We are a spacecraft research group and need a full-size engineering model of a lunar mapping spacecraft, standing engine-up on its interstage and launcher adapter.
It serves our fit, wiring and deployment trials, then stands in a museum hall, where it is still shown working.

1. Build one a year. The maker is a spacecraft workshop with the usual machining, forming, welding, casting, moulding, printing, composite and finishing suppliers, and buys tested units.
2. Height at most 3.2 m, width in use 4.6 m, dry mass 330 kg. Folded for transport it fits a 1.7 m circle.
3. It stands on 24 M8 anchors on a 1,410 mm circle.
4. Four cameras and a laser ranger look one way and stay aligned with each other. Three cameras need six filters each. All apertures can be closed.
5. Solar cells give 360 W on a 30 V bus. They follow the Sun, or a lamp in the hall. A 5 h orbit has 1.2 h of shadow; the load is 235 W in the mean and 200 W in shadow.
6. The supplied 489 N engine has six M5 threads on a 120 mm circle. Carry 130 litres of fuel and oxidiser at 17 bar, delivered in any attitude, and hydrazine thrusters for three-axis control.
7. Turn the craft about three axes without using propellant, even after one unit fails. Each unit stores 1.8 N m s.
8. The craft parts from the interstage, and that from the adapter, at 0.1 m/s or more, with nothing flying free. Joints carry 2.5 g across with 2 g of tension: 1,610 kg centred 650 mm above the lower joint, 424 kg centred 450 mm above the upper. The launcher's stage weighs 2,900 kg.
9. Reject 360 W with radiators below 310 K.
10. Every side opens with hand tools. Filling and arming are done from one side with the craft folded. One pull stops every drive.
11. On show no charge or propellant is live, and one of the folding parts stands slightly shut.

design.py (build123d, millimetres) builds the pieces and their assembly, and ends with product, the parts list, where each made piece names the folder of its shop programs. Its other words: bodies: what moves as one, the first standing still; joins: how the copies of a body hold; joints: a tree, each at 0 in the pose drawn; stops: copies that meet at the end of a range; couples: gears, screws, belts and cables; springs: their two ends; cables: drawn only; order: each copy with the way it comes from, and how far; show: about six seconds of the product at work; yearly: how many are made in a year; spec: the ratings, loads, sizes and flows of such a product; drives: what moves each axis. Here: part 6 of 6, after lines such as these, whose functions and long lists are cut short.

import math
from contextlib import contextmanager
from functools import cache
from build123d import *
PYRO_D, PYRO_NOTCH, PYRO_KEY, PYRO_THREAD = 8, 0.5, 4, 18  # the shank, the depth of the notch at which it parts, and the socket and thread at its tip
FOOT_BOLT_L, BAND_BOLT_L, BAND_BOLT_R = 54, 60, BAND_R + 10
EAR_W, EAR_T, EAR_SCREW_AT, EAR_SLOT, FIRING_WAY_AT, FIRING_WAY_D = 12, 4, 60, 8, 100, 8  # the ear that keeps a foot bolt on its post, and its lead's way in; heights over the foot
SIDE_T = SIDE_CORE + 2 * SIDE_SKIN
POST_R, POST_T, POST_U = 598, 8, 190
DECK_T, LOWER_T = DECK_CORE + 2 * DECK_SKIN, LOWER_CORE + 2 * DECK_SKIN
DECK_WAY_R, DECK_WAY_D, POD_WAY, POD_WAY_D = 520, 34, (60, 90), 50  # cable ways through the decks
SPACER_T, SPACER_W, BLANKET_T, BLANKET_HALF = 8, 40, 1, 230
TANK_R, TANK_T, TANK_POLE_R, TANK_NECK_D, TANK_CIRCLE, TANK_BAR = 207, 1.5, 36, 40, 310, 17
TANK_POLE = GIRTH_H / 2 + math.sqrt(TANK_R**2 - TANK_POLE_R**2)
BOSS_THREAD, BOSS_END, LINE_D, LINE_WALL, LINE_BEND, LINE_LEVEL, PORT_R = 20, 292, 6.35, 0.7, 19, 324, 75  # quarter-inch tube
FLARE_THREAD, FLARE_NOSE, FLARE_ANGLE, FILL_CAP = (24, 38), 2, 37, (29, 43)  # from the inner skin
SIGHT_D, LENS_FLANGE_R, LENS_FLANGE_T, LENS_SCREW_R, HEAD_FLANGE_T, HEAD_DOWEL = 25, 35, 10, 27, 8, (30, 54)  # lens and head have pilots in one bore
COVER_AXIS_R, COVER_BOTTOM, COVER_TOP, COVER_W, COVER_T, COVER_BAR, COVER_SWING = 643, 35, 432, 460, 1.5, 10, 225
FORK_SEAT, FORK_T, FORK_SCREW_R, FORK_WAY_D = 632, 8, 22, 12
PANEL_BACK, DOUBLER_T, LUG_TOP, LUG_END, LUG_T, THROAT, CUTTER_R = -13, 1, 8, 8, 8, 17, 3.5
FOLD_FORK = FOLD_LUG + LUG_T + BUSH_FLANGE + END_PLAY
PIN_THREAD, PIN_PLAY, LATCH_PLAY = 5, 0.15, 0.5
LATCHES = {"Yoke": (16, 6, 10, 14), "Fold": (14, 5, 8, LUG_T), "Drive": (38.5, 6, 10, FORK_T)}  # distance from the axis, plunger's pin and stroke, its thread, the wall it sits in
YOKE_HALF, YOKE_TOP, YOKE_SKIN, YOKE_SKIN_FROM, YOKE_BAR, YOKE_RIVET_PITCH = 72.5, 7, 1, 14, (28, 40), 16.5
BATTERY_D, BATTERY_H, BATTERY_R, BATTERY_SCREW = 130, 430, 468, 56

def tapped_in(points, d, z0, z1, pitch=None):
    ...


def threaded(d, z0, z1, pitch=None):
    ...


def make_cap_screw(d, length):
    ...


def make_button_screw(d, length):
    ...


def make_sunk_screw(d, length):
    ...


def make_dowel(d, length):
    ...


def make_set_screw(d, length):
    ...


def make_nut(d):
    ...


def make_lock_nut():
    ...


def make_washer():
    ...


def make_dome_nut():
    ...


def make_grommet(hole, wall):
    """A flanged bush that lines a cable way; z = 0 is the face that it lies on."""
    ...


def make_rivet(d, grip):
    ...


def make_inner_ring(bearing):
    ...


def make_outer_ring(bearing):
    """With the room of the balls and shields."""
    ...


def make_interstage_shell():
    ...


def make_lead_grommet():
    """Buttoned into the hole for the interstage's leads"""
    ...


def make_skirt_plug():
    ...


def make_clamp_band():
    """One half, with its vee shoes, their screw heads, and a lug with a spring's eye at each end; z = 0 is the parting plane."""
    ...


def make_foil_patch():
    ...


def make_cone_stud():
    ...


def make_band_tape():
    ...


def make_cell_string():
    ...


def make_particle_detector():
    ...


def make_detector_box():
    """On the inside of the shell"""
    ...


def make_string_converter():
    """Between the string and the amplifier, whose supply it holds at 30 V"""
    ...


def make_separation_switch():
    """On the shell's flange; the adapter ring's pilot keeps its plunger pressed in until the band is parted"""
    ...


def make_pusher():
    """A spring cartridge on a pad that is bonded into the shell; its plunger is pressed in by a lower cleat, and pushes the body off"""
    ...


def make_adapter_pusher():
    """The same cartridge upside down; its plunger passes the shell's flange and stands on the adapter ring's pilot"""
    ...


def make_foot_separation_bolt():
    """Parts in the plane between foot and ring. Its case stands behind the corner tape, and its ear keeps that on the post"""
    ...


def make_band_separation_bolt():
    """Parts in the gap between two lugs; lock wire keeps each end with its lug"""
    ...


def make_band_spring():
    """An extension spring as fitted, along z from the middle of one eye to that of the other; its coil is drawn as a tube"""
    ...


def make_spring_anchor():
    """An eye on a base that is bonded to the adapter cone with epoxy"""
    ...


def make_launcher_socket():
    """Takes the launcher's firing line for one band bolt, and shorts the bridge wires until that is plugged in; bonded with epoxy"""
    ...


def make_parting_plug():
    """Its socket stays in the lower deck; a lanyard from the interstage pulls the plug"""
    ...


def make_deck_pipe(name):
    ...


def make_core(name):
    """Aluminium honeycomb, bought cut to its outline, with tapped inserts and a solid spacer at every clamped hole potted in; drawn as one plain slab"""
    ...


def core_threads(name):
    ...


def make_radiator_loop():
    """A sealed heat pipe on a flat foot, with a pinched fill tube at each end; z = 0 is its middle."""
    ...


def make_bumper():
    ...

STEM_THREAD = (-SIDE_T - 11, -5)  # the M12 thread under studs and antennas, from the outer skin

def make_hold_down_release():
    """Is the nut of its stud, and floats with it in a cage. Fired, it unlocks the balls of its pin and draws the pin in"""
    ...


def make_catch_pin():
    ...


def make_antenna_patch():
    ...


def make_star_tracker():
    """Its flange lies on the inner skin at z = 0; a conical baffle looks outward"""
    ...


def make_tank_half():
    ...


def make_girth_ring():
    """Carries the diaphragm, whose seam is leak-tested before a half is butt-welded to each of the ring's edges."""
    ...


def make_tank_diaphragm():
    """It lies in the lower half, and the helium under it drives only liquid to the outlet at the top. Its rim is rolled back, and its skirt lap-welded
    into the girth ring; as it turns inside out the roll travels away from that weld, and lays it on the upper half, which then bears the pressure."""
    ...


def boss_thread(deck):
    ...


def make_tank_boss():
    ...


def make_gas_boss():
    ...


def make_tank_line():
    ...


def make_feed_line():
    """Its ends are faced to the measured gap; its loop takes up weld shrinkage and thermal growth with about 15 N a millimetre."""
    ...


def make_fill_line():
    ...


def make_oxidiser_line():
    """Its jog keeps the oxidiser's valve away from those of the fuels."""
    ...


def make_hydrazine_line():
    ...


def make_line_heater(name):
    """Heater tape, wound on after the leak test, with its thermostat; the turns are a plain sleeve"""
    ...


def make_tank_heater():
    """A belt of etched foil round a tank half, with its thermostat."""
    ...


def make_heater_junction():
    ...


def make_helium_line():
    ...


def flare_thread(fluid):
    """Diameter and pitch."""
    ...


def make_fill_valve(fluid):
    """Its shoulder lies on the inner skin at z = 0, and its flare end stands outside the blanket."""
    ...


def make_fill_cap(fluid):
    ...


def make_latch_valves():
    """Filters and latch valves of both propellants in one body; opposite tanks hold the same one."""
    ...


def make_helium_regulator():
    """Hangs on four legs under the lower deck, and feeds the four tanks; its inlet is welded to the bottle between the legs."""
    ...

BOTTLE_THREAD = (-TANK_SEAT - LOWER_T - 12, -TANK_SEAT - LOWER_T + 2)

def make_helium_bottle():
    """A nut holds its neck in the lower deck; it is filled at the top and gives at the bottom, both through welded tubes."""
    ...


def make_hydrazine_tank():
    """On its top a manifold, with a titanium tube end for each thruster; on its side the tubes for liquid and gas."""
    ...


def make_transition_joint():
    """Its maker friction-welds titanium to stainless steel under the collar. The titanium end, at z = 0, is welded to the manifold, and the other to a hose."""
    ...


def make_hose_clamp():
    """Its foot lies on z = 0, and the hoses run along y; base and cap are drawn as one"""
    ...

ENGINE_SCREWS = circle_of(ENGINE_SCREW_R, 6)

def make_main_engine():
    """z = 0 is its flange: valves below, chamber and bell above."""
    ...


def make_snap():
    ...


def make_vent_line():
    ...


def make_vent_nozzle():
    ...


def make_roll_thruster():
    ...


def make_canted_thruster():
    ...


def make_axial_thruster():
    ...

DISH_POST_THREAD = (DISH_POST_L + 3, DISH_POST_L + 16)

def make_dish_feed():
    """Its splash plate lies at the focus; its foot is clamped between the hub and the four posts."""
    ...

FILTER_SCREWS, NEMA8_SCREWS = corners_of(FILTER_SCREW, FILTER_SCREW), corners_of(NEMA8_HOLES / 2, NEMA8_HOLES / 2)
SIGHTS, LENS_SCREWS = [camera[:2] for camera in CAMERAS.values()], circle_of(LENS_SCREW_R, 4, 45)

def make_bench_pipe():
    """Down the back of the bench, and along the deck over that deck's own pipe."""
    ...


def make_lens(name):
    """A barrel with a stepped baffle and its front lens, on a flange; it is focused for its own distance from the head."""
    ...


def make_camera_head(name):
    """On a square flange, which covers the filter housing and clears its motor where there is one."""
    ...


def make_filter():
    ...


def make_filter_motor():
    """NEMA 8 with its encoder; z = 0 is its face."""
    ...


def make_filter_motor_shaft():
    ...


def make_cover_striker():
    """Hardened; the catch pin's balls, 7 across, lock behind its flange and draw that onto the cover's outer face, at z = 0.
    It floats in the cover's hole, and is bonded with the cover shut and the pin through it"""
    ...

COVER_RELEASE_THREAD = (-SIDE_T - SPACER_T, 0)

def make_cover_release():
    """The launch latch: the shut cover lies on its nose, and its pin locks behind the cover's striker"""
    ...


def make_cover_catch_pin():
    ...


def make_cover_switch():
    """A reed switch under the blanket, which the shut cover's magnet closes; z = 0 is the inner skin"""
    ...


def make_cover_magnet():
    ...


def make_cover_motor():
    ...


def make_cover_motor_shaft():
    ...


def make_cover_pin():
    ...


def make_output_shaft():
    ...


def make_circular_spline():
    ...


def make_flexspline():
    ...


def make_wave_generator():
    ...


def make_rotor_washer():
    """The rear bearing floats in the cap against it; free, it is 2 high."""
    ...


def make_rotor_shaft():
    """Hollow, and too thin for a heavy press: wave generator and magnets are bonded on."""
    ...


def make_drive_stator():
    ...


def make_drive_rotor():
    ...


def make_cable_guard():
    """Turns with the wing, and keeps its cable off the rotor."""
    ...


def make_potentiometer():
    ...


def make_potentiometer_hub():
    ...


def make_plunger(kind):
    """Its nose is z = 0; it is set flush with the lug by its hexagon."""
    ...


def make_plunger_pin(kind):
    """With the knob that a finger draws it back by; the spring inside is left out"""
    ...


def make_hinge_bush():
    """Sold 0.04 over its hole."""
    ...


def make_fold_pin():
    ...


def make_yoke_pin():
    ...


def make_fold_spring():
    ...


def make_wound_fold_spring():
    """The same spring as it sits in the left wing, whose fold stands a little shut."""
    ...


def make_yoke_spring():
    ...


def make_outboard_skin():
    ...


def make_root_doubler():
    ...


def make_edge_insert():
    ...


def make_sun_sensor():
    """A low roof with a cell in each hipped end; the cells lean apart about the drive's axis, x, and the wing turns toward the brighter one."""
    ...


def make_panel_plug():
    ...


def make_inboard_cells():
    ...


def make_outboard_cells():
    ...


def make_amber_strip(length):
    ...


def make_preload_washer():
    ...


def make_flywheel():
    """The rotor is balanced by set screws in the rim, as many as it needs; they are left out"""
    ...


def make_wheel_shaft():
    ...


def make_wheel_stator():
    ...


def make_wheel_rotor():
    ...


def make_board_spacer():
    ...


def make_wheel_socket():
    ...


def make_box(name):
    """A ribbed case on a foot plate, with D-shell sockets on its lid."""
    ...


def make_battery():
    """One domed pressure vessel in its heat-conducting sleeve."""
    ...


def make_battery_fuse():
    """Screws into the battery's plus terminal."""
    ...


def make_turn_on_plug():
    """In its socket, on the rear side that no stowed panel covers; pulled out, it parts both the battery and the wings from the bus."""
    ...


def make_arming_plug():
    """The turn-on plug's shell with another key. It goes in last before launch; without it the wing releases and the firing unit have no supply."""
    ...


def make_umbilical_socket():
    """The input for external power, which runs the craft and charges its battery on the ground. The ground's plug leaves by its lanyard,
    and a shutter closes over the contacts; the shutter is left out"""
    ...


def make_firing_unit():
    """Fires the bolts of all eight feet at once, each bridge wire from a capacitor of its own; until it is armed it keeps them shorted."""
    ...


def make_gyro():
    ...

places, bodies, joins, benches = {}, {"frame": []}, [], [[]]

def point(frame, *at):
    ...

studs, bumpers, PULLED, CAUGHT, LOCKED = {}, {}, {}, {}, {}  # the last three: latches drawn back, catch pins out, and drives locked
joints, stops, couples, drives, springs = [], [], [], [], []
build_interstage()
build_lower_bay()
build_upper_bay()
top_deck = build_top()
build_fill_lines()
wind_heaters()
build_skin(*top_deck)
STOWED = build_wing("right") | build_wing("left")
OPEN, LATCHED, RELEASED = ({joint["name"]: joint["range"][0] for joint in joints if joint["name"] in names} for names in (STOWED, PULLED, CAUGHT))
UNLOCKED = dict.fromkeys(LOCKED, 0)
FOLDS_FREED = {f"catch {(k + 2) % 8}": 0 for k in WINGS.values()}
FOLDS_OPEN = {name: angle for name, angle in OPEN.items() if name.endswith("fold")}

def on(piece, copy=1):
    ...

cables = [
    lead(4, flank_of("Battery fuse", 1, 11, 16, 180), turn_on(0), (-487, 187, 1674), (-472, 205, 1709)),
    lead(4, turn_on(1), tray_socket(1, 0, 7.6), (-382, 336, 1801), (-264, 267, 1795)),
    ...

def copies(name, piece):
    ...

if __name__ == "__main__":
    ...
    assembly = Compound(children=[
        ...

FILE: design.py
        *copies("Outboard skin", make_outboard_skin()),  # Outboard skin
        *copies("Root doubler", make_root_doubler()),  # Root doubler
        *copies("Fold spring", make_fold_spring()),  # Fold spring
        *copies("Wound fold spring", make_wound_fold_spring()),  # Wound fold spring
        *copies("Yoke spring", make_yoke_spring()),  # Yoke spring
        *copies("Flywheel", make_flywheel()),  # Flywheel
        *copies("Output shaft", make_output_shaft()),  # Output shaft
        *copies("Rotor shaft", make_rotor_shaft()),  # Rotor shaft
        *copies("Wheel shaft", make_wheel_shaft()),  # Wheel shaft
        *copies("Cable guard", make_cable_guard()),  # Cable guard
        *copies("Vent line", make_vent_line()),  # Vent line
        *copies("Vent nozzle", make_vent_nozzle()),  # Vent nozzle
        *copies("Cover striker", make_cover_striker()),  # Cover striker
        *copies("Feed line", make_feed_line()),  # Feed line
        *copies("Fill line", make_fill_line()),  # Fill line
        *copies("Gas boss", make_gas_boss()),  # Gas boss
        *copies("Girth ring", make_girth_ring()),  # Girth ring
        *copies("Helium line", make_helium_line()),  # Helium line
        *copies("Hydrazine line", make_hydrazine_line()),  # Hydrazine line
        *copies("Oxidiser line", make_oxidiser_line()),  # Oxidiser line
        *copies("Tank boss", make_tank_boss()),  # Tank boss
        *copies("Tank diaphragm", make_tank_diaphragm()),  # Tank diaphragm
        *copies("Tank half", make_tank_half()),  # Tank half
        *copies("Tank line", make_tank_line()),  # Tank line
        *copies("Interstage shell", make_interstage_shell()),  # Interstage shell
        *copies("Clamp band", make_clamp_band()),  # Clamp band
        *copies("Cell string", make_cell_string()),  # Cell string
        *copies("Particle detector", make_particle_detector()),  # Particle detector
        *copies("Detector box", make_detector_box()),  # Detector box
        *copies("String converter", make_string_converter()),  # String converter
        *copies("Separation switch", make_separation_switch()),  # Separation switch
        *copies("Foil patch", make_foil_patch()),  # Foil patch
        *copies("Cone stud", make_cone_stud()),  # Cone stud
        *copies("Band tape", make_band_tape()),  # Band tape
        *copies("Skirt plug", make_skirt_plug()),  # Skirt plug
        *copies("Pusher", make_pusher()),  # Pusher
        *copies("Adapter pusher", make_adapter_pusher()),  # Adapter pusher
        *copies("Foot separation bolt", make_foot_separation_bolt()),  # Foot separation bolt
        *copies("Band separation bolt", make_band_separation_bolt()),  # Band separation bolt
        *copies("Band spring", make_band_spring()),  # Band spring
        *copies("Spring anchor", make_spring_anchor()),  # Spring anchor
        *copies("Launcher socket", make_launcher_socket()),  # Launcher socket
        *copies("Firing unit", make_firing_unit()),  # Firing unit
        *copies("Post grommet", make_grommet(FIRING_WAY_D, POST_T)),  # Post grommet
        *copies("Parting plug", make_parting_plug()),  # Parting plug
        *copies("Lower deck heat pipe", make_deck_pipe("Lower deck")),  # Lower deck heat pipe
        *copies("Middle deck heat pipe", make_deck_pipe("Middle deck")),  # Middle deck heat pipe
        *copies("Bench heat pipe", make_bench_pipe()),  # Bench heat pipe
        *copies("Radiator loop", make_radiator_loop()),  # Radiator loop
        *copies("Lower deck core", make_core("Lower deck")),  # Lower deck core
        *copies("Middle deck core", make_core("Middle deck")),  # Middle deck core
        *copies("Top deck core", make_core("Top deck")),  # Top deck core
        *copies("Sensor panel core", make_core("Sensor panel")),  # Sensor panel core
        *copies("Rear panel core", make_core("Rear panel")),  # Rear panel core
        *copies("Slant panel core", make_core("Slant panel")),  # Slant panel core
        *copies("Tracker panel core", make_core("Tracker panel")),  # Tracker panel core
        *copies("Service panel core", make_core("Service panel")),  # Service panel core
        *copies("Drive panel core", make_core("Drive panel")),  # Drive panel core
        *copies("Bumper", make_bumper()),  # Bumper
        *copies("Hold-down release", make_hold_down_release()),  # Hold-down release
        *copies("Catch pin", make_catch_pin()),  # Catch pin
        *copies("Cover release", make_cover_release()),  # Cover release
        *copies("Cover catch pin", make_cover_catch_pin()),  # Cover catch pin
        *copies("Cover switch", make_cover_switch()),  # Cover switch
        *copies("Cover magnet", make_cover_magnet()),  # Cover magnet
        *copies("Snap", make_snap()),  # Snap
        *copies("Deck grommet", make_grommet(DECK_WAY_D, DECK_T)),  # Deck grommet
        *copies("Long grommet", make_grommet(DECK_WAY_D, LOWER_T)),  # Long grommet
        *copies("Pod grommet", make_grommet(POD_WAY_D, DECK_T)),  # Pod grommet
        *copies("Fork grommet", make_grommet(FORK_WAY_D, 3)),  # Fork grommet
        *copies("Lead grommet", make_lead_grommet()),  # Lead grommet
        *copies("Yoke plunger", make_plunger("Yoke")),  # Yoke plunger
        *copies("Yoke plunger pin", make_plunger_pin("Yoke")),  # Yoke plunger pin
        *copies("Fold plunger", make_plunger("Fold")),  # Fold plunger
        *copies("Fold plunger pin", make_plunger_pin("Fold")),  # Fold plunger pin
        *copies("Drive plunger", make_plunger("Drive")),  # Drive plunger
        *copies("Drive plunger pin", make_plunger_pin("Drive")),  # Drive plunger pin
        *copies("Antenna patch", make_antenna_patch()),  # Antenna patch
        *copies("Star tracker", make_star_tracker()),  # Star tracker
        *copies("Latch valves", make_latch_valves()),  # Latch valves
        *copies("Helium regulator", make_helium_regulator()),  # Helium regulator
        *copies("Helium bottle", make_helium_bottle()),  # Helium bottle
        *copies("Hydrazine tank", make_hydrazine_tank()),  # Hydrazine tank
        *copies("Transition joint", make_transition_joint()),  # Transition joint
        *copies("Hose clamp", make_hose_clamp()),  # Hose clamp
        *copies("Fuel fill valve", make_fill_valve("Fuel")),  # Fuel fill valve
        *copies("Oxidiser fill valve", make_fill_valve("Oxidiser")),  # Oxidiser fill valve
        *copies("Pressurant fill valve", make_fill_valve("Pressurant")),  # Pressurant fill valve
        *copies("Hydrazine fill valve", make_fill_valve("Hydrazine")),  # Hydrazine fill valve
        *copies("Helium fill valve", make_fill_valve("Helium")),  # Helium fill valve
        *copies("Fuel fill cap", make_fill_cap("Fuel")),  # Fuel fill cap
        *copies("Oxidiser fill cap", make_fill_cap("Oxidiser")),  # Oxidiser fill cap
        *copies("Pressurant fill cap", make_fill_cap("Pressurant")),  # Pressurant fill cap
        *copies("Hydrazine fill cap", make_fill_cap("Hydrazine")),  # Hydrazine fill cap
        *copies("Helium fill cap", make_fill_cap("Helium")),  # Helium fill cap
        *copies("Tank heater", make_tank_heater()),  # Tank heater
        *copies("Tank line heater", make_line_heater("Tank line")),  # Tank line heater
        *copies("Feed line heater", make_line_heater("Feed line")),  # Feed line heater
        *copies("Fill line heater", make_line_heater("Fill line")),  # Fill line heater
        *copies("Oxidiser line heater", make_line_heater("Oxidiser line")),  # Oxidiser line heater
        *copies("Hydrazine line heater", make_line_heater("Hydrazine line")),  # Hydrazine line heater
        *copies("Heater junction", make_heater_junction()),  # Heater junction
        *copies("Main engine", make_main_engine()),  # Main engine
        *copies("Roll thruster", make_roll_thruster()),  # Roll thruster
        *copies("Canted thruster", make_canted_thruster()),  # Canted thruster
        *copies("Axial thruster", make_axial_thruster()),  # Axial thruster
        *copies("Dish feed", make_dish_feed()),  # Dish feed
        *copies("High-resolution lens", make_lens("High-resolution")),  # High-resolution lens
        *copies("High-resolution head", make_camera_head("High-resolution")),  # High-resolution head
        *copies("Ultraviolet lens", make_lens("Ultraviolet")),  # Ultraviolet lens
        *copies("Ultraviolet head", make_camera_head("Ultraviolet")),  # Ultraviolet head
        *copies("Near-infrared lens", make_lens("Near-infrared")),  # Near-infrared lens
        *copies("Near-infrared head", make_camera_head("Near-infrared")),  # Near-infrared head
        *copies("Long-wave lens", make_lens("Long-wave")),  # Long-wave lens
        *copies("Long-wave head", make_camera_head("Long-wave")),  # Long-wave head
        *copies("Laser lens", make_lens("Laser")),  # Laser lens
        *copies("Laser head", make_camera_head("Laser")),  # Laser head
        *copies("Filter", make_filter()),  # Filter
        *copies("Filter motor", make_filter_motor()),  # Filter motor
        *copies("Filter motor shaft", make_filter_motor_shaft()),  # Filter motor shaft
        *copies("Cover motor", make_cover_motor()),  # Cover motor
        *copies("Cover motor shaft", make_cover_motor_shaft()),  # Cover motor shaft
        *copies("Cover pin", make_cover_pin()),  # Cover pin
        *copies("Dowel 4x16", make_dowel(4, 16)),  # Dowel 4x16
        *copies("Dowel 4x32", make_dowel(4, 32)),  # Dowel 4x32
        *copies("Circular spline", make_circular_spline()),  # Circular spline
        *copies("Flexspline", make_flexspline()),  # Flexspline
        *copies("Wave generator", make_wave_generator()),  # Wave generator
        *copies("Drive stator", make_drive_stator()),  # Drive stator
        *copies("Drive rotor", make_drive_rotor()),  # Drive rotor
        *copies("Potentiometer", make_potentiometer()),  # Potentiometer
        *copies("Potentiometer hub", make_potentiometer_hub()),  # Potentiometer hub
        *copies("Hinge bush", make_hinge_bush()),  # Hinge bush
        *copies("Fold pin", make_fold_pin()),  # Fold pin
        *copies("Yoke pin", make_yoke_pin()),  # Yoke pin
        *copies("Inboard core", make_core("Inboard")),  # Inboard core
        *copies("Inboard cells", make_inboard_cells()),  # Inboard cells
        *copies("Outboard core", make_core("Outboard")),  # Outboard core
        *copies("Outboard cells", make_outboard_cells()),  # Outboard cells
        *copies("Amber strip 1136", make_amber_strip(1136)),  # Amber strip 1136
        *copies("Amber strip 465", make_amber_strip(465)),  # Amber strip 465
        *copies("Amber strip 245", make_amber_strip(245)),  # Amber strip 245
        *copies("Edge insert", make_edge_insert()),  # Edge insert
        *copies("Sun sensor", make_sun_sensor()),  # Sun sensor
        *copies("Panel plug", make_panel_plug()),  # Panel plug
        *copies("Preload washer", make_preload_washer()),  # Preload washer
        *copies("Rotor washer", make_rotor_washer()),  # Rotor washer
        *copies("Wheel stator", make_wheel_stator()),  # Wheel stator
        *copies("Wheel magnets", make_wheel_rotor()),  # Wheel magnets
        *copies("Board spacer", make_board_spacer()),  # Board spacer
        *copies("Wheel socket", make_wheel_socket()),  # Wheel socket
        *copies("Sensor power unit", make_box("Sensor power unit")),  # Sensor power unit
        *copies("Data handling unit", make_box("Data handling unit")),  # Data handling unit
        *copies("Housekeeping computer", make_box("Housekeeping computer")),  # Housekeeping computer
        *copies("Attitude interface", make_box("Attitude interface")),  # Attitude interface
        *copies("Transponder", make_box("Transponder")),  # Transponder
        *copies("Recorder", make_box("Recorder")),  # Recorder
        *copies("Battery", make_battery()),  # Battery
        *copies("Battery fuse", make_battery_fuse()),  # Battery fuse
        *copies("Turn-on plug", make_turn_on_plug()),  # Turn-on plug
        *copies("Arming plug", make_arming_plug()),  # Arming plug
        *copies("Umbilical socket", make_umbilical_socket()),  # Umbilical socket
        *copies("Inertial unit", make_gyro()),  # Inertial unit
        *copies("Output bearing, outer ring", make_outer_ring("6005")),  # Output bearing, outer ring
        *copies("Output bearing, inner ring", make_inner_ring("6005")),  # Output bearing, inner ring
        *copies("Rotor bearing, outer ring", make_outer_ring("6802")),  # Rotor bearing, outer ring
        *copies("Rotor bearing, inner ring", make_inner_ring("6802")),  # Rotor bearing, inner ring
        *copies("Wheel bearing, outer ring", make_outer_ring("608")),  # Wheel bearing, outer ring
        *copies("Wheel bearing, inner ring", make_inner_ring("608")),  # Wheel bearing, inner ring
        *copies("Cover bearing, outer ring", make_outer_ring("625")),  # Cover bearing, outer ring
        *copies("Cover bearing, inner ring", make_inner_ring("625")),  # Cover bearing, inner ring
        *copies("Lock nut M8", make_lock_nut()),  # Lock nut M8
        *copies("Nut M8", make_nut(8)),  # Nut M8
        *copies("Washer M8", make_washer()),  # Washer M8
        *copies("Thin nut M16", make_nut(16)),  # Thin nut M16
        *copies("Thin nut M20", make_nut(20)),  # Thin nut M20
        *copies("Dome nut M5", make_dome_nut()),  # Dome nut M5
        *copies("Button screw M3x16", make_button_screw(3, 16)),  # Button screw M3x16
        *copies("Button screw M4x10", make_button_screw(4, 10)),  # Button screw M4x10
        *copies("Button screw M5x20", make_button_screw(5, 20)),  # Button screw M5x20
        *copies("Button screw M5x45", make_button_screw(5, 45)),  # Button screw M5x45
        *copies("Cap screw M2x10", make_cap_screw(2, 10)),  # Cap screw M2x10
        *copies("Cap screw M3x8", make_cap_screw(3, 8)),  # Cap screw M3x8
        *copies("Cap screw M3x10", make_cap_screw(3, 10)),  # Cap screw M3x10
        *copies("Cap screw M3x12", make_cap_screw(3, 12)),  # Cap screw M3x12
        *copies("Cap screw M3x40", make_cap_screw(3, 40)),  # Cap screw M3x40
        *copies("Cap screw M4x12", make_cap_screw(4, 12)),  # Cap screw M4x12
        *copies("Cap screw M4x14", make_cap_screw(4, 14)),  # Cap screw M4x14
        *copies("Cap screw M4x16", make_cap_screw(4, 16)),  # Cap screw M4x16
        *copies("Cap screw M4x35", make_cap_screw(4, 35)),  # Cap screw M4x35
        *copies("Cap screw M4x60", make_cap_screw(4, 60)),  # Cap screw M4x60
        *copies("Cap screw M4x100", make_cap_screw(4, 100)),  # Cap screw M4x100
        *copies("Cap screw M5x10", make_cap_screw(5, 10)),  # Cap screw M5x10
        *copies("Cap screw M5x12", make_cap_screw(5, 12)),  # Cap screw M5x12
        *copies("Cap screw M5x16", make_cap_screw(5, 16)),  # Cap screw M5x16
        *copies("Cap screw M5x20", make_cap_screw(5, 20)),  # Cap screw M5x20
        *copies("Cap screw M6x16", make_cap_screw(6, 16)),  # Cap screw M6x16
        *copies("Cap screw M6x20", make_cap_screw(6, 20)),  # Cap screw M6x20
        *copies("Cap screw M6x25", make_cap_screw(6, 25)),  # Cap screw M6x25
        *copies("Cap screw M6x30", make_cap_screw(6, 30)),  # Cap screw M6x30
        *copies("Rivet 3x21", make_rivet(3, 21)),  # Rivet 3x21
        *copies("Rivet 4x5.8", make_rivet(4, 5.8)),  # Rivet 4x5.8
        *copies("Rivet 4x6.6", make_rivet(4, 6.6)),  # Rivet 4x6.6
        *copies("Set screw M3x3", make_set_screw(3, 3)),  # Set screw M3x3
        *copies("Set screw M3x4", make_set_screw(3, 4)),  # Set screw M3x4
        *copies("Sunk screw M4x20", make_sunk_screw(4, 20)),  # Sunk screw M4x20
    ])

AMBER, TAPE, AMBER_PAINT, RED_AMBER, GOLD = "#9c4a06 plastic", "#ae5a0c plastic", "#9c4a06 paint", "#7a2604 paint", "#c8963c paint"
BLACK, GRAPHITE, CELLS, WHITE, PALE = "#141416 paint", "#0e0e10 plastic", "#0c0c14 plastic", "#e6e2e4 plastic", "#c4b998 paint"
LENS_THREADS = tapped_in(LENS_SCREWS, 4, 0, LENS_FLANGE_T)


def made(folder, material, finish=None, **more):
    return {"folder": folder, "material": material, **({"finish": finish} if finish else {}), **more}


def bought(name, finish=None, grams=None, **more):
    return {"bought": name, **({"finish": finish} if finish else {}), **({"grams": grams} if grams else {}), **more}


def pin_threads(half):
    shoulder = half + PIN_PLAY
    return threaded(PIN_THREAD, shoulder, shoulder + 5) + threaded(PIN_THREAD, -shoulder - 5, -shoulder)


def plunger_thread(kind):
    _, _, thread, wall = LATCHES[kind]
    return threaded(thread, -wall - 2, 0, 1)


def valve_threads(fluid):
    d, pitch = flare_thread(fluid)
    return threaded(16, 0, FLARE_THREAD[0], 1) + threaded(d, *FLARE_THREAD, pitch)


def cap_thread(fluid):
    d, pitch = flare_thread(fluid)
    return tapped_in([(0, 0)], d, FILL_CAP[0], FLARE_THREAD[1], pitch)


def at_work(turns):
    """Reaction wheels spin, and filter wheels step on."""
    return {joint["name"]: turns * (60 if "filter" in joint["name"] else 360) for joint in joints if joint["name"].endswith("wheel")}


product = {
    "name": "Clementine lunar mapping spacecraft",
    "yearly": 1,
    "pieces": {
        "Pointing board": made("pointing_board", "FR4"),
        "Power board": made("power_board", "FR4"),
        "Wheel board": made("wheel_board", "FR4"),
        "Corner tape": made("corner_tape", "PET", TAPE),
        "Patch tape": made("patch_tape", "PET", TAPE),
        "Aperture tape": made("aperture_tape", "PET", TAPE),
        "Antenna tape": made("antenna_tape", "PET", TAPE),
        "Hinge corner tape": made("hinge_corner_tape", "PET", TAPE),
        "Short corner tape": made("short_corner_tape", "PET", TAPE),
        "Fold arbor": made("fold_arbor", "acetal (POM)", WHITE),
        "Yoke arbor": made("yoke_arbor", "acetal (POM)", WHITE),
        "Spring collar": made("spring_collar", "acetal (POM)", WHITE),
        "Adapter cone": made("adapter_cone", "aluminium 5052-H32", PALE),
        "Aperture plate": made("aperture_plate", "aluminium 5052-H32", "chrome"),
        "Cover patch": made("cover_patch", "aluminium 5052-H32", "chrome"),
        "Dish": made("dish", "aluminium 5052-H32", "#303034 paint"),
        "Drive panel skin": made("drive_panel_skin", "aluminium 5052-H32", "aluminium"),
        "Lower deck skin": made("lower_deck_skin", "aluminium 5052-H32", "aluminium"),
        "Middle deck skin": made("middle_deck_skin", "aluminium 5052-H32", "aluminium"),
        "Nose plate": made("nose_plate", "aluminium 5052-H32", PALE),
        "Radiator": made("radiator", "aluminium 5052-H32", PALE),
        "Radiator patch": made("radiator_patch", "aluminium 5052-H32", "chrome"),
        "Rear panel skin": made("rear_panel_skin", "aluminium 5052-H32", "aluminium"),
        "Round boss": made("round_boss", "aluminium 5052-H32", "chrome"),
        "Sensor cover": made("sensor_cover", "aluminium 5052-H32", AMBER_PAINT),
        "Sensor panel skin": made("sensor_panel_skin", "aluminium 5052-H32", "aluminium"),
        "Service panel skin": made("service_panel_skin", "aluminium 5052-H32", "aluminium"),
        "Skew cheek": made("skew_cheek", "aluminium 5052-H32", "aluminium"),
        "Skew stand": made("skew_stand", "aluminium 5052-H32", "aluminium"),
        "Slant panel skin": made("slant_panel_skin", "aluminium 5052-H32", "aluminium"),
        "Thrust cone": made("thrust_cone", "aluminium 5052-H32", "aluminium"),
        "Thruster pod": made("thruster_pod", "aluminium 5052-H32", WHITE),
        "Top deck skin": made("top_deck_skin", "aluminium 5052-H32", "aluminium"),
        "Tracker panel skin": made("tracker_panel_skin", "aluminium 5052-H32", "aluminium"),
        "Tray lid": made("tray_lid", "aluminium 5052-H32", GOLD),
        "Upright cheek": made("upright_cheek", "aluminium 5052-H32", "aluminium"),
        "Upright stand": made("upright_stand", "aluminium 5052-H32", "aluminium"),
        "Yoke skin": made("yoke_skin", "aluminium 5052-H32", "#8c8e90 paint"),
        "Adapter ring": made("adapter_ring", "aluminium 6061-T6", "aluminium"),
        "Antenna disc": made("antenna_disc", "aluminium 6061-T6", WHITE, threads=threaded(12, *STEM_THREAD)),
        "Backing segment": made("backing_segment", "aluminium 6061-T6", "aluminium"),
        "Bearing retainer": made("bearing_retainer", "aluminium 6061-T6", "aluminium"),
        "Bench angle": made("bench_angle", "aluminium 6061-T6", "aluminium"),
        "Black leaf": made("black_leaf", "aluminium 6061-T6", BLACK),
        "Bolt catcher": made("bolt_catcher", "aluminium 6061-T6", "aluminium"),
        "Bright leaf": made("bright_leaf", "aluminium 6061-T6", "#c9c2ae paint"),
        "Cover bar": made("cover_bar", "aluminium 6061-T6", AMBER_PAINT),
        "Cover eye": made("cover_eye", "aluminium 6061-T6", AMBER_PAINT),
        "Deck cleat": made("deck_cleat", "aluminium 6061-T6", "aluminium"),
        "Dish post": made("dish_post", "aluminium 6061-T6", "aluminium", threads=threaded(6, *DISH_POST_THREAD)),
        "Drive housing": made("drive_housing", "aluminium 6061-T6", BLACK),
        "Filter housing": made("filter_housing", "aluminium 6061-T6", BLACK),
        "Filter wheel": made("filter_wheel", "aluminium 6061-T6", BLACK),
        "Foot": made("foot", "aluminium 6061-T6", "aluminium"),
        "Foot ring": made("foot_ring", "aluminium 6061-T6", PALE),
        "Gusset": made("gusset", "aluminium 6061-T6", "aluminium"),
        "Hold-down cup": made("hold_down_cup", "aluminium 6061-T6", "aluminium"),
        "Hold-down seat": made("hold_down_seat", "stainless steel 420", "#6c6a66 paint"),
        "Hold-down stud": made("hold_down_stud", "aluminium 6061-T6", "aluminium", threads=threaded(12, *STEM_THREAD)),
        "Inner spacer": made("inner_spacer", "aluminium 6061-T6", "aluminium"),
        "Lower cleat": made("lower_cleat", "aluminium 6061-T6", "aluminium"),
        "Lower ring": made("lower_ring", "aluminium 6061-T6", "#3a3a3e paint"),
        "Motor cap": made("motor_cap", "aluminium 6061-T6", BLACK),
        "Motor housing": made("motor_housing", "aluminium 6061-T6", BLACK),
        "Optical bench": made("optical_bench", "aluminium 6061-T6", BLACK),
        "Outer spacer": made("outer_spacer", "aluminium 6061-T6", "aluminium"),
        "Radiator spacer": made("radiator_spacer", "aluminium 6061-T6", "aluminium"),
        "Release cage": made("release_cage", "aluminium 6061-T6", "aluminium"),
        "Root fork": made("root_fork", "aluminium 6061-T6", BLACK),
        "Root leaf": made("root_leaf", "aluminium 6061-T6", BLACK),
        "Snubber pad": made("snubber_pad", "aluminium 6061-T6", "#8c8e90 paint"),
        "Tray": made("tray", "aluminium 6061-T6", GOLD),
        "Upper ring": made("upper_ring", "aluminium 6061-T6", "aluminium"),
        "Wheel base": made("wheel_base", "aluminium 6061-T6", "aluminium"),
        "Wheel cover": made("wheel_cover", "aluminium 6061-T6", BLACK),
        "Wheel housing": made("wheel_housing", "aluminium 6061-T6", "aluminium"),
        "Yoke frame": made("yoke_frame", "aluminium 6061-T6", "aluminium"),
        "Post": made("post", "aluminium 6063-T6", "aluminium"),
        "Drive blanket": made("drive_blanket", "fabric", AMBER),
        "Engine wrap": made("engine_wrap", "fabric", WHITE),
        "Left blanket": made("left_blanket", "fabric", AMBER),
        "Pod curtain": made("pod_curtain", "fabric", WHITE),
        "Pod flap": made("pod_flap", "fabric", WHITE),
        "Rear blanket": made("rear_blanket", "fabric", AMBER),
        "Right blanket": made("right_blanket", "fabric", AMBER),
        "Sensor blanket": made("sensor_blanket", "fabric", AMBER),
        "Service blanket": made("service_blanket", "fabric", AMBER),
        "Top blanket": made("top_blanket", "fabric", AMBER),
        "Tracker blanket": made("tracker_blanket", "fabric", AMBER),
        "Blanket spacer": made("blanket_spacer", "foam", AMBER),
        "Cover skirt": made("cover_skirt", "foam", AMBER),
        "Dark pad": made("dark_pad", "phenolic laminate", "#2b2b30 plastic"),
        "Fold doubler": made("fold_doubler", "phenolic laminate", "#2b2b30 plastic"),
        "Inboard skin": made("inboard_skin", "phenolic laminate", GRAPHITE),
        "Outboard skin": made("outboard_skin", "phenolic laminate", GRAPHITE),
        "Root doubler": made("root_doubler", "phenolic laminate", "#2b2b30 plastic"),
        "Fold spring": made("fold_spring", "stainless spring steel 301", "stainless steel"),
        "Wound fold spring": made("wound_fold_spring", "stainless spring steel 301", "stainless steel"),
        "Yoke spring": made("yoke_spring", "stainless spring steel 301", "stainless steel"),
        "Flywheel": made("flywheel", "stainless steel 303", "stainless steel"),
        "Output shaft": made("output_shaft", "stainless steel 303", "stainless steel"),
        "Rotor shaft": made("rotor_shaft", "stainless steel 303", "stainless steel"),
        "Wheel shaft": made("wheel_shaft", "stainless steel 303", "stainless steel"),
        "Cable guard": made("cable_guard", "stainless steel 304", "stainless steel"),
        "Vent line": made("vent_line", "stainless steel 304", "#8d8468 paint"),
        "Vent nozzle": made("vent_nozzle", "stainless steel 304", "#8d8468 paint"),
        "Cover striker": made("cover_striker", "stainless steel 420", "stainless steel"),
        "Feed line": made("feed_line", "titanium grade 2", "stainless steel"),
        "Fill line": made("fill_line", "titanium grade 2", "stainless steel"),
        "Gas boss": made("gas_boss", "titanium grade 2", "stainless steel", threads=threaded(BOSS_THREAD, *boss_thread(LOWER_T), 1.5)),
        "Girth ring": made("girth_ring", "titanium grade 2", "stainless steel"),
        "Helium line": made("helium_line", "titanium grade 2", "stainless steel"),
        "Hydrazine line": made("hydrazine_line", "titanium grade 2", "stainless steel"),
        "Oxidiser line": made("oxidiser_line", "titanium grade 2", "stainless steel"),
        "Tank boss": made("tank_boss", "titanium grade 2", "stainless steel", threads=threaded(BOSS_THREAD, *boss_thread(DECK_T), 1.5)),
        "Tank diaphragm": made("tank_diaphragm", "titanium grade 2", "stainless steel"),
        "Tank half": made("tank_half", "titanium grade 2", "stainless steel"),
        "Tank line": made("tank_line", "titanium grade 2", "stainless steel"),
        "Interstage shell": made("interstage_shell", "aluminium 5052-H32", RED_AMBER),
        "Clamp band": bought("Marman clamp band 1090 with vee shoes, one half", "#77777c paint", 2100, material="aluminium 6061-T6"),
        "Cell string": bought("GaAs/Ge solar string, 52 cells 40 x 40, 0.48 A at 30 V, 53 V open", CELLS, 190),
        "Particle detector": bought("silicon particle detector 40 x 80", "#39405a plastic", 18),
        "Detector box": bought("particle detector amplifier 30 V 1 W", BLACK, 320),
        "String converter": bought("DC-DC converter module, 18 to 75 V in, 30 V 6 W out", BLACK, 30),
        "Separation switch": bought("sealed plunger switch, three poles closed while pressed, stroke 6, 30 V 1 A", "stainless steel", 40),
        "Foil patch": bought("aluminium foil tape 50 x 40", "#9a8f6e paint", 1),
        "Cone stud": bought("adhesive-bonded stud 5 x 8 on a base of 16", PALE, 1, material="aluminium 6061-T6"),
        "Band tape": bought("polyimide tape 18 x 38", TAPE, 0.4, material="PET"),
        "Skirt plug": bought("blanking plug for a hole of 16", "black plastic", 2, material="PA6"),
        "Pusher": bought("separation spring cartridge, 200 N as pressed in, stroke 20", "aluminium", 110, material="aluminium 6061-T6"),
        "Adapter pusher": bought("separation spring cartridge with plunger 4, 200 N as pressed in, stroke 20", "aluminium", 90, material="aluminium 6061-T6"),
        "Foot separation bolt": bought("pyrotechnic separation bolt M8 x 54 with mounting ear, sealed piston type, parts at 34, breaking load 25 kN, two bridge wires 1 ohm, all-fire 3.5 A", "stainless steel", 120, material="stainless steel 17-4PH", threads=threaded(PYRO_D, -FOOT_BOLT_L, PYRO_THREAD - FOOT_BOLT_L)),
        "Band separation bolt": bought("pyrotechnic separation bolt M8 x 60, sealed piston type, parts at 22, breaking load 25 kN, two bridge wires 1 ohm, all-fire 3.5 A", "stainless steel", 90, material="stainless steel 17-4PH", threads=threaded(PYRO_D, -BAND_BOLT_L, PYRO_THREAD - BAND_BOLT_L)),

        "Band spring": bought("extension spring 10 x 1 with hooks, 90 mm free, 0.16 N/mm, initial tension 3 N", "stainless steel", 13, material="stainless spring steel 301"),
        "Spring anchor": bought("adhesive-bonded eye 5 on a base of 25", PALE, 7, material="stainless steel 304"),
        "Launcher socket": bought("keyed self-shorting ordnance socket on a bonding base, 4 ways 7.5 A", "stainless steel", 20),
        "Firing unit": bought("capacitor-discharge firing unit with safe and arm relay, 16 outputs of 2200 uF, 30 V 0.2 A", BLACK, 480),
        "Post grommet": bought("flanged cable bush 8 x 9", WHITE, 0.5, material="PA6"),
        "Parting plug": bought("lanyard-release plug and panel socket M16, 9 ways 3 A", "stainless steel", 60, threads=threaded(16, -LOWER_T - 11, 0, 1)),
        "Lower deck heat pipe": bought("grooved ammonia heat pipe 12 x 12 x 1860, bent for the lower deck, 100 W", "aluminium", 480, material="aluminium 6063-T6"),
        "Middle deck heat pipe": bought("grooved ammonia heat pipe 12 x 12 x 1800, bent for the middle deck, 100 W", "aluminium", 470, material="aluminium 6063-T6"),
        "Bench heat pipe": bought("grooved ammonia heat pipe 12 x 12 x 470, bent for the bench, 100 W", "aluminium", 125, material="aluminium 6063-T6"),
        "Radiator loop": bought("grooved ammonia heat pipe 19 x 1950 with a foot of 30, bent to a U, 250 W", PALE, 850, material="aluminium 6063-T6"),
        "Lower deck core": bought("aluminium honeycomb 48 mm with potted inserts, cut for the lower deck", "aluminium", 4600, material="aluminium 5052-H32", threads=core_threads("Lower deck")),
        "Middle deck core": bought("aluminium honeycomb 23 mm with potted inserts, cut for the middle deck", "aluminium", 2500, material="aluminium 5052-H32", threads=core_threads("Middle deck")),
        "Top deck core": bought("aluminium honeycomb 23 mm with potted inserts, cut for the top deck", "aluminium", 2400, material="aluminium 5052-H32", threads=core_threads("Top deck")),
        "Sensor panel core": bought("aluminium honeycomb 12 mm with potted inserts, cut for the sensor panel", "aluminium", 420, material="aluminium 5052-H32", threads=core_threads("Sensor panel")),
        "Rear panel core": bought("aluminium honeycomb 12 mm with potted inserts, cut for the rear panel", "aluminium", 460, material="aluminium 5052-H32", threads=core_threads("Rear panel")),
        "Slant panel core": bought("aluminium honeycomb 12 mm with potted inserts, cut for the slant panel", "aluminium", 460, material="aluminium 5052-H32", threads=core_threads("Slant panel")),
        "Tracker panel core": bought("aluminium honeycomb 12 mm with potted inserts, cut for the tracker panel", "aluminium", 460, material="aluminium 5052-H32", threads=core_threads("Tracker panel")),
        "Service panel core": bought("aluminium honeycomb 12 mm with potted inserts, cut for the service panel", "aluminium", 480, material="aluminium 5052-H32", threads=core_threads("Service panel")),
        "Drive panel core": bought("aluminium honeycomb 12 mm with potted inserts, cut for the drive panel", "aluminium", 470, material="aluminium 5052-H32", threads=core_threads("Drive panel")),
        "Bumper": bought("FOOT 12x10"),
        "Hold-down release": bought("ball-lock hold-down release M12, pin 6 with M3 tip, stroke 11, 900 N preload, 30 V 0.4 A", "stainless steel", 150, threads=tapped_in([(0, 0)], 12, 0, 14)),
        "Catch pin": bought("ball-lock hold-down release M12, pin 6 with M3 tip, stroke 11, 900 N preload, 30 V 0.4 A", "stainless steel", 15),
        "Cover release": bought("ball-lock launch release M16, pin 6 with M3 tip, 7 over its balls, grip 3, stroke 11, 300 N preload, 30 V 0.4 A", "stainless steel", 150, threads=threaded(16, *COVER_RELEASE_THREAD, 1)),
        "Cover catch pin": bought("ball-lock launch release M16, pin 6 with M3 tip, 7 over its balls, grip 3, stroke 11, 300 N preload, 30 V 0.4 A", "stainless steel", 15),
        "Cover switch": bought("reed switch in a barrel M8, 30 V 0.5 A", BLACK, 6, threads=threaded(8, -18, SIDE_T + SPACER_T - 1)),
        "Cover magnet": bought("MAGNET 6x3"),
        "Snap": bought("press stud 9", BLACK, 0.5),
        "Deck grommet": bought("flanged cable bush 34 x 26", WHITE, 5, material="PA6"),
        "Long grommet": bought("flanged cable bush 34 x 51", WHITE, 9, material="PA6"),
        "Pod grommet": bought("flanged cable bush 50 x 26", WHITE, 8, material="PA6"),
        "Fork grommet": bought("flanged cable bush 12 x 4", "black plastic", 0.4, material="PA6"),
        "Lead grommet": bought("rubber grommet, hole 8, wall 1.5", "black rubber", 0.2, material="silicone"),
        "Yoke plunger": bought("indexing plunger M10x1, hardened pin 6, stroke 6, 20 N", "stainless steel", 7, threads=plunger_thread("Yoke")),
        "Yoke plunger pin": bought("indexing plunger M10x1, hardened pin 6, stroke 6, 20 N", "stainless steel", 5, material="stainless steel 420"),
        "Fold plunger": bought("indexing plunger M8x1, hardened pin 5, stroke 5, 12 N", "stainless steel", 3, threads=plunger_thread("Fold")),
        "Fold plunger pin": bought("indexing plunger M8x1, hardened pin 5, stroke 5, 12 N", "stainless steel", 3, material="stainless steel 420"),
        "Drive plunger": bought("indexing plunger with rest position M10x1, hardened pin 6, stroke 6, 20 N", "stainless steel", 6, threads=plunger_thread("Drive")),
        "Drive plunger pin": bought("indexing plunger with rest position M10x1, hardened pin 6, stroke 6, 20 N", "stainless steel", 5, material="stainless steel 420"),
        "Antenna patch": bought("S-band patch antenna 50 ohm", BLACK, 25),
        "Star tracker": bought("star tracker camera with baffle 30 V 5 W", BLACK, 550),
        "Latch valves": bought("bipropellant latch valve and filter unit 30 V 25 bar, with heater 12 W and thermostat", "stainless steel", 3400, material="titanium grade 2"),
        "Helium regulator": bought("helium regulator 310 to 17 bar with check, vent and relief valves", "stainless steel", 1700, material="titanium grade 2"),
        "Helium bottle": bought("overwrapped helium bottle 10 l 310 bar with two tube ends", BLACK, 6800, material="titanium grade 2", threads=threaded(BOSS_THREAD, *BOTTLE_THREAD, 1.5)),
        "Hydrazine tank": bought("titanium diaphragm tank 11 l 25 bar with latch valve, filter, manifold, heater 30 V 12 W and thermostat", "stainless steel", 4900, material="titanium grade 2"),
        "Transition joint": bought("friction-welded transition joint, titanium to 304L, tube 6.35 x 0.7 x 30, 200 bar", "stainless steel", 4, material="titanium grade 2"),
        "Hose clamp": bought("line clamp for four hoses of 4, with bonding foot", WHITE, 10, material="PA6"),
        "Fuel fill valve": bought("fill and drain valve, bulkhead M16, flare end 1/2-20, 400 bar, with heater 30 V 7 W and thermostat", "stainless steel", 90, material="titanium grade 2", threads=valve_threads("Fuel")),
        "Oxidiser fill valve": bought("fill and drain valve, bulkhead M16, flare end 9/16-18, 400 bar, with heater 30 V 7 W and thermostat", "stainless steel", 90, material="titanium grade 2", threads=valve_threads("Oxidiser")),
        "Pressurant fill valve": bought("fill and drain valve, bulkhead M16, flare end 3/8-24, 400 bar", "stainless steel", 80, material="titanium grade 2", threads=valve_threads("Pressurant")),
        "Hydrazine fill valve": bought("fill and drain valve, bulkhead M16, flare end 7/16-20, 400 bar, with heater 30 V 7 W and thermostat", "stainless steel", 90, material="titanium grade 2", threads=valve_threads("Hydrazine")),
        "Helium fill valve": bought("fill and drain valve, bulkhead M16, flare end 5/16-24, 400 bar", "stainless steel", 80, material="titanium grade 2", threads=valve_threads("Helium")),
        "Fuel fill cap": bought("flare cap AN929-5, 1/2-20", "stainless steel", 16, material="stainless steel 304", threads=cap_thread("Fuel")),
        "Oxidiser fill cap": bought("flare cap AN929-6, 9/16-18", "stainless steel", 19, material="stainless steel 304", threads=cap_thread("Oxidiser")),
        "Pressurant fill cap": bought("flare cap AN929-3, 3/8-24", "stainless steel", 10, material="stainless steel 304", threads=cap_thread("Pressurant")),
        "Hydrazine fill cap": bought("flare cap AN929-4, 7/16-20", "stainless steel", 13, material="stainless steel 304", threads=cap_thread("Hydrazine")),
        "Helium fill cap": bought("flare cap AN929-2, 5/16-24", "stainless steel", 8, material="stainless steel 304", threads=cap_thread("Helium")),
        "Tank heater": bought("polyimide foil heater belt 44 x 1160 with thermostat and thermal fuse, 30 V 8 W", TAPE, 40, material="PET"),
        "Tank line heater": bought("silicone heater tape for 300 of tube, with thermostat and thermal fuse, 30 V 1 W", TAPE, 10, material="silicone"),
        "Feed line heater": bought("silicone heater tape for 590 of tube, with thermostat and thermal fuse, 30 V 1 W", TAPE, 14, material="silicone"),
        "Fill line heater": bought("silicone heater tape for 580 of tube, with thermostat and thermal fuse, 30 V 1 W", TAPE, 14, material="silicone"),
        "Oxidiser line heater": bought("silicone heater tape for 630 of tube, with thermostat and thermal fuse, 30 V 1 W", TAPE, 15, material="silicone"),
        "Hydrazine line heater": bought("silicone heater tape for 200 of tube, with thermostat and thermal fuse, 30 V 1 W", TAPE, 8, material="silicone"),
        "Heater junction": bought("terminal junction block, 2 x 12 ways, 7.5 A", BLACK, 35, material="PA6"),
        "Main engine": bought("bipropellant engine 489 N with two solenoid valves 30 V, valve heater 6 W and thermostat", "#23252e paint", 3800, material="titanium grade 2", threads=tapped_in(ENGINE_SCREWS, 5, 0, 10)),
        "Roll thruster": bought("hydrazine thruster 5.3 N with 304L inlet tube, valve, heater and thermostat 30 V", GOLD, 200, threads=threaded(16, -14, 0, 1)),
        "Canted thruster": bought("hydrazine thruster 22.7 N with canted nozzle, 304L inlet tube, valve, heater and thermostat 30 V", "#7a4a1c paint", 200, threads=threaded(16, -14, 0, 1)),
        "Axial thruster": bought("hydrazine thruster 22.7 N with 304L inlet tube, valve, heater and thermostat 30 V", GOLD, 380, threads=threaded(24, -DECK_T, 0, 1.5)),
        "Dish feed": bought("S-band feed horn on a mast, with splash plate 50 ohm", WHITE, 1200),
        "High-resolution lens": bought("telescope 131 mm with baffle, flange mount", BLACK, 980, threads=LENS_THREADS),
        "High-resolution head": bought("intensified CCD camera and laser receiver 30 V 10 W, flange mount", GOLD, 980),
        "Ultraviolet lens": bought("ultraviolet-visible lens 46 mm with baffle, flange mount", BLACK, 460, threads=LENS_THREADS),
        "Ultraviolet head": bought("ultraviolet-visible CCD camera 30 V 5 W, flange mount", GOLD, 730),
        "Near-infrared lens": bought("near-infrared lens 29 mm with baffle, flange mount", BLACK, 280, threads=LENS_THREADS),
        "Near-infrared head": bought("InSb camera with Stirling cooler 30 V 11 W, flange mount", GOLD, 1980),
        "Long-wave lens": bought("infrared telescope 131 mm with baffle, flange mount", BLACK, 780, threads=LENS_THREADS),
        "Long-wave head": bought("HgCdTe camera with Stirling cooler 30 V 13 W, flange mount", GOLD, 1680),
        "Laser lens": bought("laser beam expander 38 mm with boresight wedges, flange mount", BLACK, 240, threads=LENS_THREADS),
        "Laser head": bought("Nd:YAG laser transmitter 30 V 7 W, flange mount", GOLD, 1330),
        "Filter": bought("interference filter 25 x 3", "clear", 4, material="glass"),
        "Filter motor": bought("stepper motor NEMA 8 with absolute encoder, 0.02 N m 0.6 A", BLACK, 55, threads=tapped_in(NEMA8_SCREWS, 2, 0, 4)),
        "Filter motor shaft": bought("stepper motor NEMA 8 with absolute encoder, 0.02 N m 0.6 A", "stainless steel", 4),
        "Cover motor": bought("stepper gear motor 16 mm 256:1 with slip clutch, 0.3 N m 0.25 A", TAPE, 58),
        "Cover motor shaft": bought("stepper gear motor 16 mm 256:1 with slip clutch, 0.3 N m 0.25 A", "stainless steel", 3),
        "Cover pin": bought("ISO2338 5x28"),
        "Dowel 4x16": bought("ISO2338 4x16"),
        "Dowel 4x32": bought("ISO2338 4x32"),
        "Circular spline": bought("strain wave reducer set, size 17, 100:1, 24 N m", "stainless steel", 70),
        "Flexspline": bought("strain wave reducer set, size 17, 100:1, 24 N m", "stainless steel", 35),
        "Wave generator": bought("strain wave reducer set, size 17, 100:1, 24 N m", "stainless steel", 55),
        "Drive stator": bought("frameless stepper motor 60 x 20, 0.18 N m 0.8 A", "copper", 210),
        "Drive rotor": bought("frameless stepper motor 60 x 20, 0.18 N m 0.8 A", "stainless steel", 100),
        "Potentiometer": bought("hollow-shaft potentiometer 10k, endless", BLACK, 18),
        "Potentiometer hub": bought("hollow-shaft potentiometer 10k, endless", "stainless steel", 3),
        "Hinge bush": bought("flanged bush 6 x 8 x 9, PTFE-lined bronze", "bronze", 2, material="sintered bronze"),
        "Fold pin": bought("ground shaft 6 e8 x 94.7, M5 x 5 at both ends", "stainless steel", 23, material="stainless steel 420", threads=pin_threads(FOLD_FORK + LUG_T)),
        "Yoke pin": bought("ground shaft 6 e8 x 145.3, M5 x 5 at both ends", "stainless steel", 34, material="stainless steel 420", threads=pin_threads(YOKE_HALF)),
        "Inboard core": bought("aluminium honeycomb 12 mm with potted inserts, cut for the inboard panel", GRAPHITE, 330, material="aluminium 5052-H32", threads=core_threads("Inboard")),
        "Inboard cells": bought("GaAs/Ge solar cells 40 x 40, 5 strings of 52, each 0.48 A at 30 V, 53 V open", CELLS, 800),
        "Outboard core": bought("aluminium honeycomb 12 mm with potted inserts, cut for the outboard panel", GRAPHITE, 480, material="aluminium 5052-H32", threads=core_threads("Outboard")),
        "Outboard cells": bought("GaAs/Ge solar cells 40 x 40, 8 strings of 45, each 0.48 A at 30 V, 46 V open", CELLS, 1120),
        "Amber strip 1136": bought("polyimide tape 22 x 1136", "#a8620e plastic", 7.1, material="PET"),
        "Amber strip 465": bought("polyimide tape 22 x 465", "#a8620e plastic", 2.9, material="PET"),
        "Amber strip 245": bought("polyimide tape 22 x 245", "#a8620e plastic", 1.5, material="PET"),
        "Edge insert": bought("through insert 14 x 13 for sandwich panels", "aluminium", 4),
        "Sun sensor": bought("two-cell coarse sun sensor", GOLD, 22),
        "Panel plug": bought("micro-D socket, 15 ways 3 A each", BLACK, 7),
        "Preload washer": bought("wave spring washer for bearing 608, 20 N", "stainless steel", 0.4, material="spring steel", flexible=True),
        "Rotor washer": bought("wave spring washer for bearing 6802, 30 N", "stainless steel", 0.3, material="spring steel", flexible=True),
        "Wheel stator": bought("frameless brushless motor 50 x 14 with Hall sensors, 30 V 1 A 0.05 N m, 5 ohm", "copper", 105),
        "Wheel magnets": bought("frameless brushless motor 50 x 14 with Hall sensors, 30 V 1 A 0.05 N m, 5 ohm", "stainless steel", 48),
        "Board spacer": bought("spacer 3.2 x 6 x 5", "aluminium", 0.3),
        "Wheel socket": bought("keyed round socket M12, 5 ways 4 A", "stainless steel", 14, threads=threaded(12, -13, 0, 1)),
        "Sensor power unit": bought("sensor power converter with stepper outputs 30 V 100 W", BLACK, 5000),
        "Data handling unit": bought("data handling unit with 32-bit image processor 30 V 30 W", BLACK, 7000),
        "Housekeeping computer": bought("housekeeping computer 16-bit 30 V 20 W", BLACK, 6800),
        "Attitude interface": bought("attitude and valve driver unit 30 V 15 W", BLACK, 5400),
        "Transponder": bought("S-band transponder 30 V 35 W", BLACK, 4100),
        "Recorder": bought("solid-state recorder 1.9 Gbit 30 V 15 W", BLACK, 3400),
        "Battery": bought("nickel-hydrogen battery, 22 cells 30 V 15 Ah, with pressure and temperature sensors", "stainless steel", 9500, threads=tapped_in([(0, 0)], 8, BATTERY_H - 32, BATTERY_H - 20)),
        "Battery fuse": bought("terminal fuse M8, 30 A 58 V", BLACK, 30, threads=threaded(8, -10, 0)),
        "Turn-on plug": bought("turn-on plug and panel socket M16, three contacts linked, 60 V 33 A", "#b02018 paint", 30, threads=threaded(16, -SIDE_T - 14, 0, 1)),
        "Arming plug": bought("keyed arming plug and panel socket M16, six links, 60 V 3 A", "#1f7a3a paint", 30, threads=threaded(16, -SIDE_T - 14, 0, 1)),
        "Umbilical socket": bought("keyed dead-face umbilical panel socket M16 for a lanyard-release plug, two contacts, 60 V 33 A", "stainless steel", 30, threads=threaded(16, -SIDE_T - 14, 0, 1)),
        "Inertial unit": bought("inertial measurement unit 30 V 10 W", GOLD, 700),
        "Output bearing, outer ring": bought("BEARING 6005"),
        "Output bearing, inner ring": bought("BEARING 6005"),
        "Rotor bearing, outer ring": bought("BEARING 6802"),
        "Rotor bearing, inner ring": bought("BEARING 6802"),
        "Wheel bearing, outer ring": bought("BEARING 608"),
        "Wheel bearing, inner ring": bought("BEARING 608"),
        "Cover bearing, outer ring": bought("BEARING 625"),
        "Cover bearing, inner ring": bought("BEARING 625"),
        "Lock nut M8": bought("ISO7040 M8"),
        "Nut M8": bought("ISO4032 M8", "stainless steel"),
        "Washer M8": bought("ISO7089 M8", "stainless steel"),
        "Thin nut M16": bought("ISO4035 M16x1"),
        "Thin nut M20": bought("ISO4035 M20x1.5"),
        "Dome nut M5": bought("DIN1587 M5"),
        "Button screw M3x16": bought("ISO7380 M3x16", "stainless steel"),
        "Button screw M4x10": bought("ISO7380 M4x10", "stainless steel"),
        "Button screw M5x20": bought("ISO7380 M5x20", "stainless steel"),
        "Button screw M5x45": bought("ISO7380 M5x45", "stainless steel"),
        "Cap screw M2x10": bought("ISO4762 M2x10", "stainless steel"),
        "Cap screw M3x8": bought("ISO4762 M3x8", "stainless steel"),
        "Cap screw M3x10": bought("ISO4762 M3x10", "stainless steel"),
        "Cap screw M3x12": bought("ISO4762 M3x12", "stainless steel"),
        "Cap screw M3x40": bought("ISO4762 M3x40", "stainless steel"),
        "Cap screw M4x12": bought("ISO4762 M4x12", "stainless steel"),
        "Cap screw M4x14": bought("ISO4762 M4x14", "stainless steel"),
        "Cap screw M4x16": bought("ISO4762 M4x16", "stainless steel"),
        "Cap screw M4x35": bought("ISO4762 M4x35", "stainless steel"),
        "Cap screw M4x60": bought("ISO4762 M4x60", "stainless steel"),
        "Cap screw M4x100": bought("ISO4762 M4x100", "stainless steel"),
        "Cap screw M5x10": bought("ISO4762 M5x10", "stainless steel"),
        "Cap screw M5x12": bought("ISO4762 M5x12", "stainless steel"),
        "Cap screw M5x16": bought("ISO4762 M5x16", "stainless steel"),
        "Cap screw M5x20": bought("ISO4762 M5x20", "stainless steel"),
        "Cap screw M6x16": bought("ISO4762 M6x16", "stainless steel"),
        "Cap screw M6x20": bought("ISO4762 M6x20", "stainless steel"),
        "Cap screw M6x25": bought("ISO4762 M6x25", "stainless steel"),
        "Cap screw M6x30": bought("ISO4762 M6x30", "stainless steel"),
        "Rivet 3x21": bought("RIVET 3x21", "aluminium"),
        "Rivet 4x5.8": bought("RIVET 4x5.8", "#55555a paint"),
        "Rivet 4x6.6": bought("RIVET 4x6.6", "aluminium"),
        "Set screw M3x3": bought("ISO4026 M3x3", "stainless steel"),
        "Set screw M3x4": bought("ISO4026 M3x4", "stainless steel"),
        "Sunk screw M4x20": bought("ISO10642 M4x20", "stainless steel"),
    },
    "bodies": bodies,
    "joins": joins,
    "joints": joints,
    "stops": stops,
    "couples": couples,
    "springs": springs,
    # No drive has a brake that holds: the steppers hold by their current and gearing, and the reaction wheels' relays only slow them. The cover's steps are counted from its stop, where its reed switch closes
    "drives": drives,
    "cables": cables,
    "order": benches[0],
    "show": [
        {"move": {"cover": -COVER_SWING, **LOCKED, **PULLED}, "seconds": 0.9},
        {"move": STOWED, "seconds": 1.2},
        {"move": CAUGHT, "seconds": 0.2},
        {"move": FOLDS_FREED, "seconds": 0.1},
        {"move": FOLDS_OPEN, "seconds": 0.5},
        {"move": RELEASED, "seconds": 0.1},
        {"move": OPEN, "seconds": 1},
        {"move": LATCHED | UNLOCKED, "seconds": 0.2},
        {"move": {"left drive": 90, "right drive": 90, "cover": 0, **at_work(1)}, "seconds": 1.2},
        {"move": {"left drive": -90, "right drive": -90, **at_work(3)}, "seconds": 1.6},
    ],
    "spec": {
        "grams": 277000,
        "volts": 30,
        "watts": 360,
        "loads": [{"on": "Main engine-1", "newtons": 489, "way": [0, 0, -1]}, {"in": "Tank half-1", "bar": TANK_BAR}],
        # Helium from the regulator's line into the room under a diaphragm; propellant from over it to the latch valves
        "flows": [
            {"of": "helium", "bar": TANK_BAR, "in": point(on("Tank line", 1), PORT_R + 3, 0, LINE_LEVEL), "out": point(on("Gas boss"), 0, 0, TANK_POLE + 3), "bore": 4},
            {"of": "propellant", "bar": TANK_BAR, "in": point(on("Tank boss"), 0, 0, TANK_POLE - 10), "out": point(on("Tank line", 5), PORT_R + 3, 0, LINE_LEVEL), "bore": 4},
        ],
    },
}
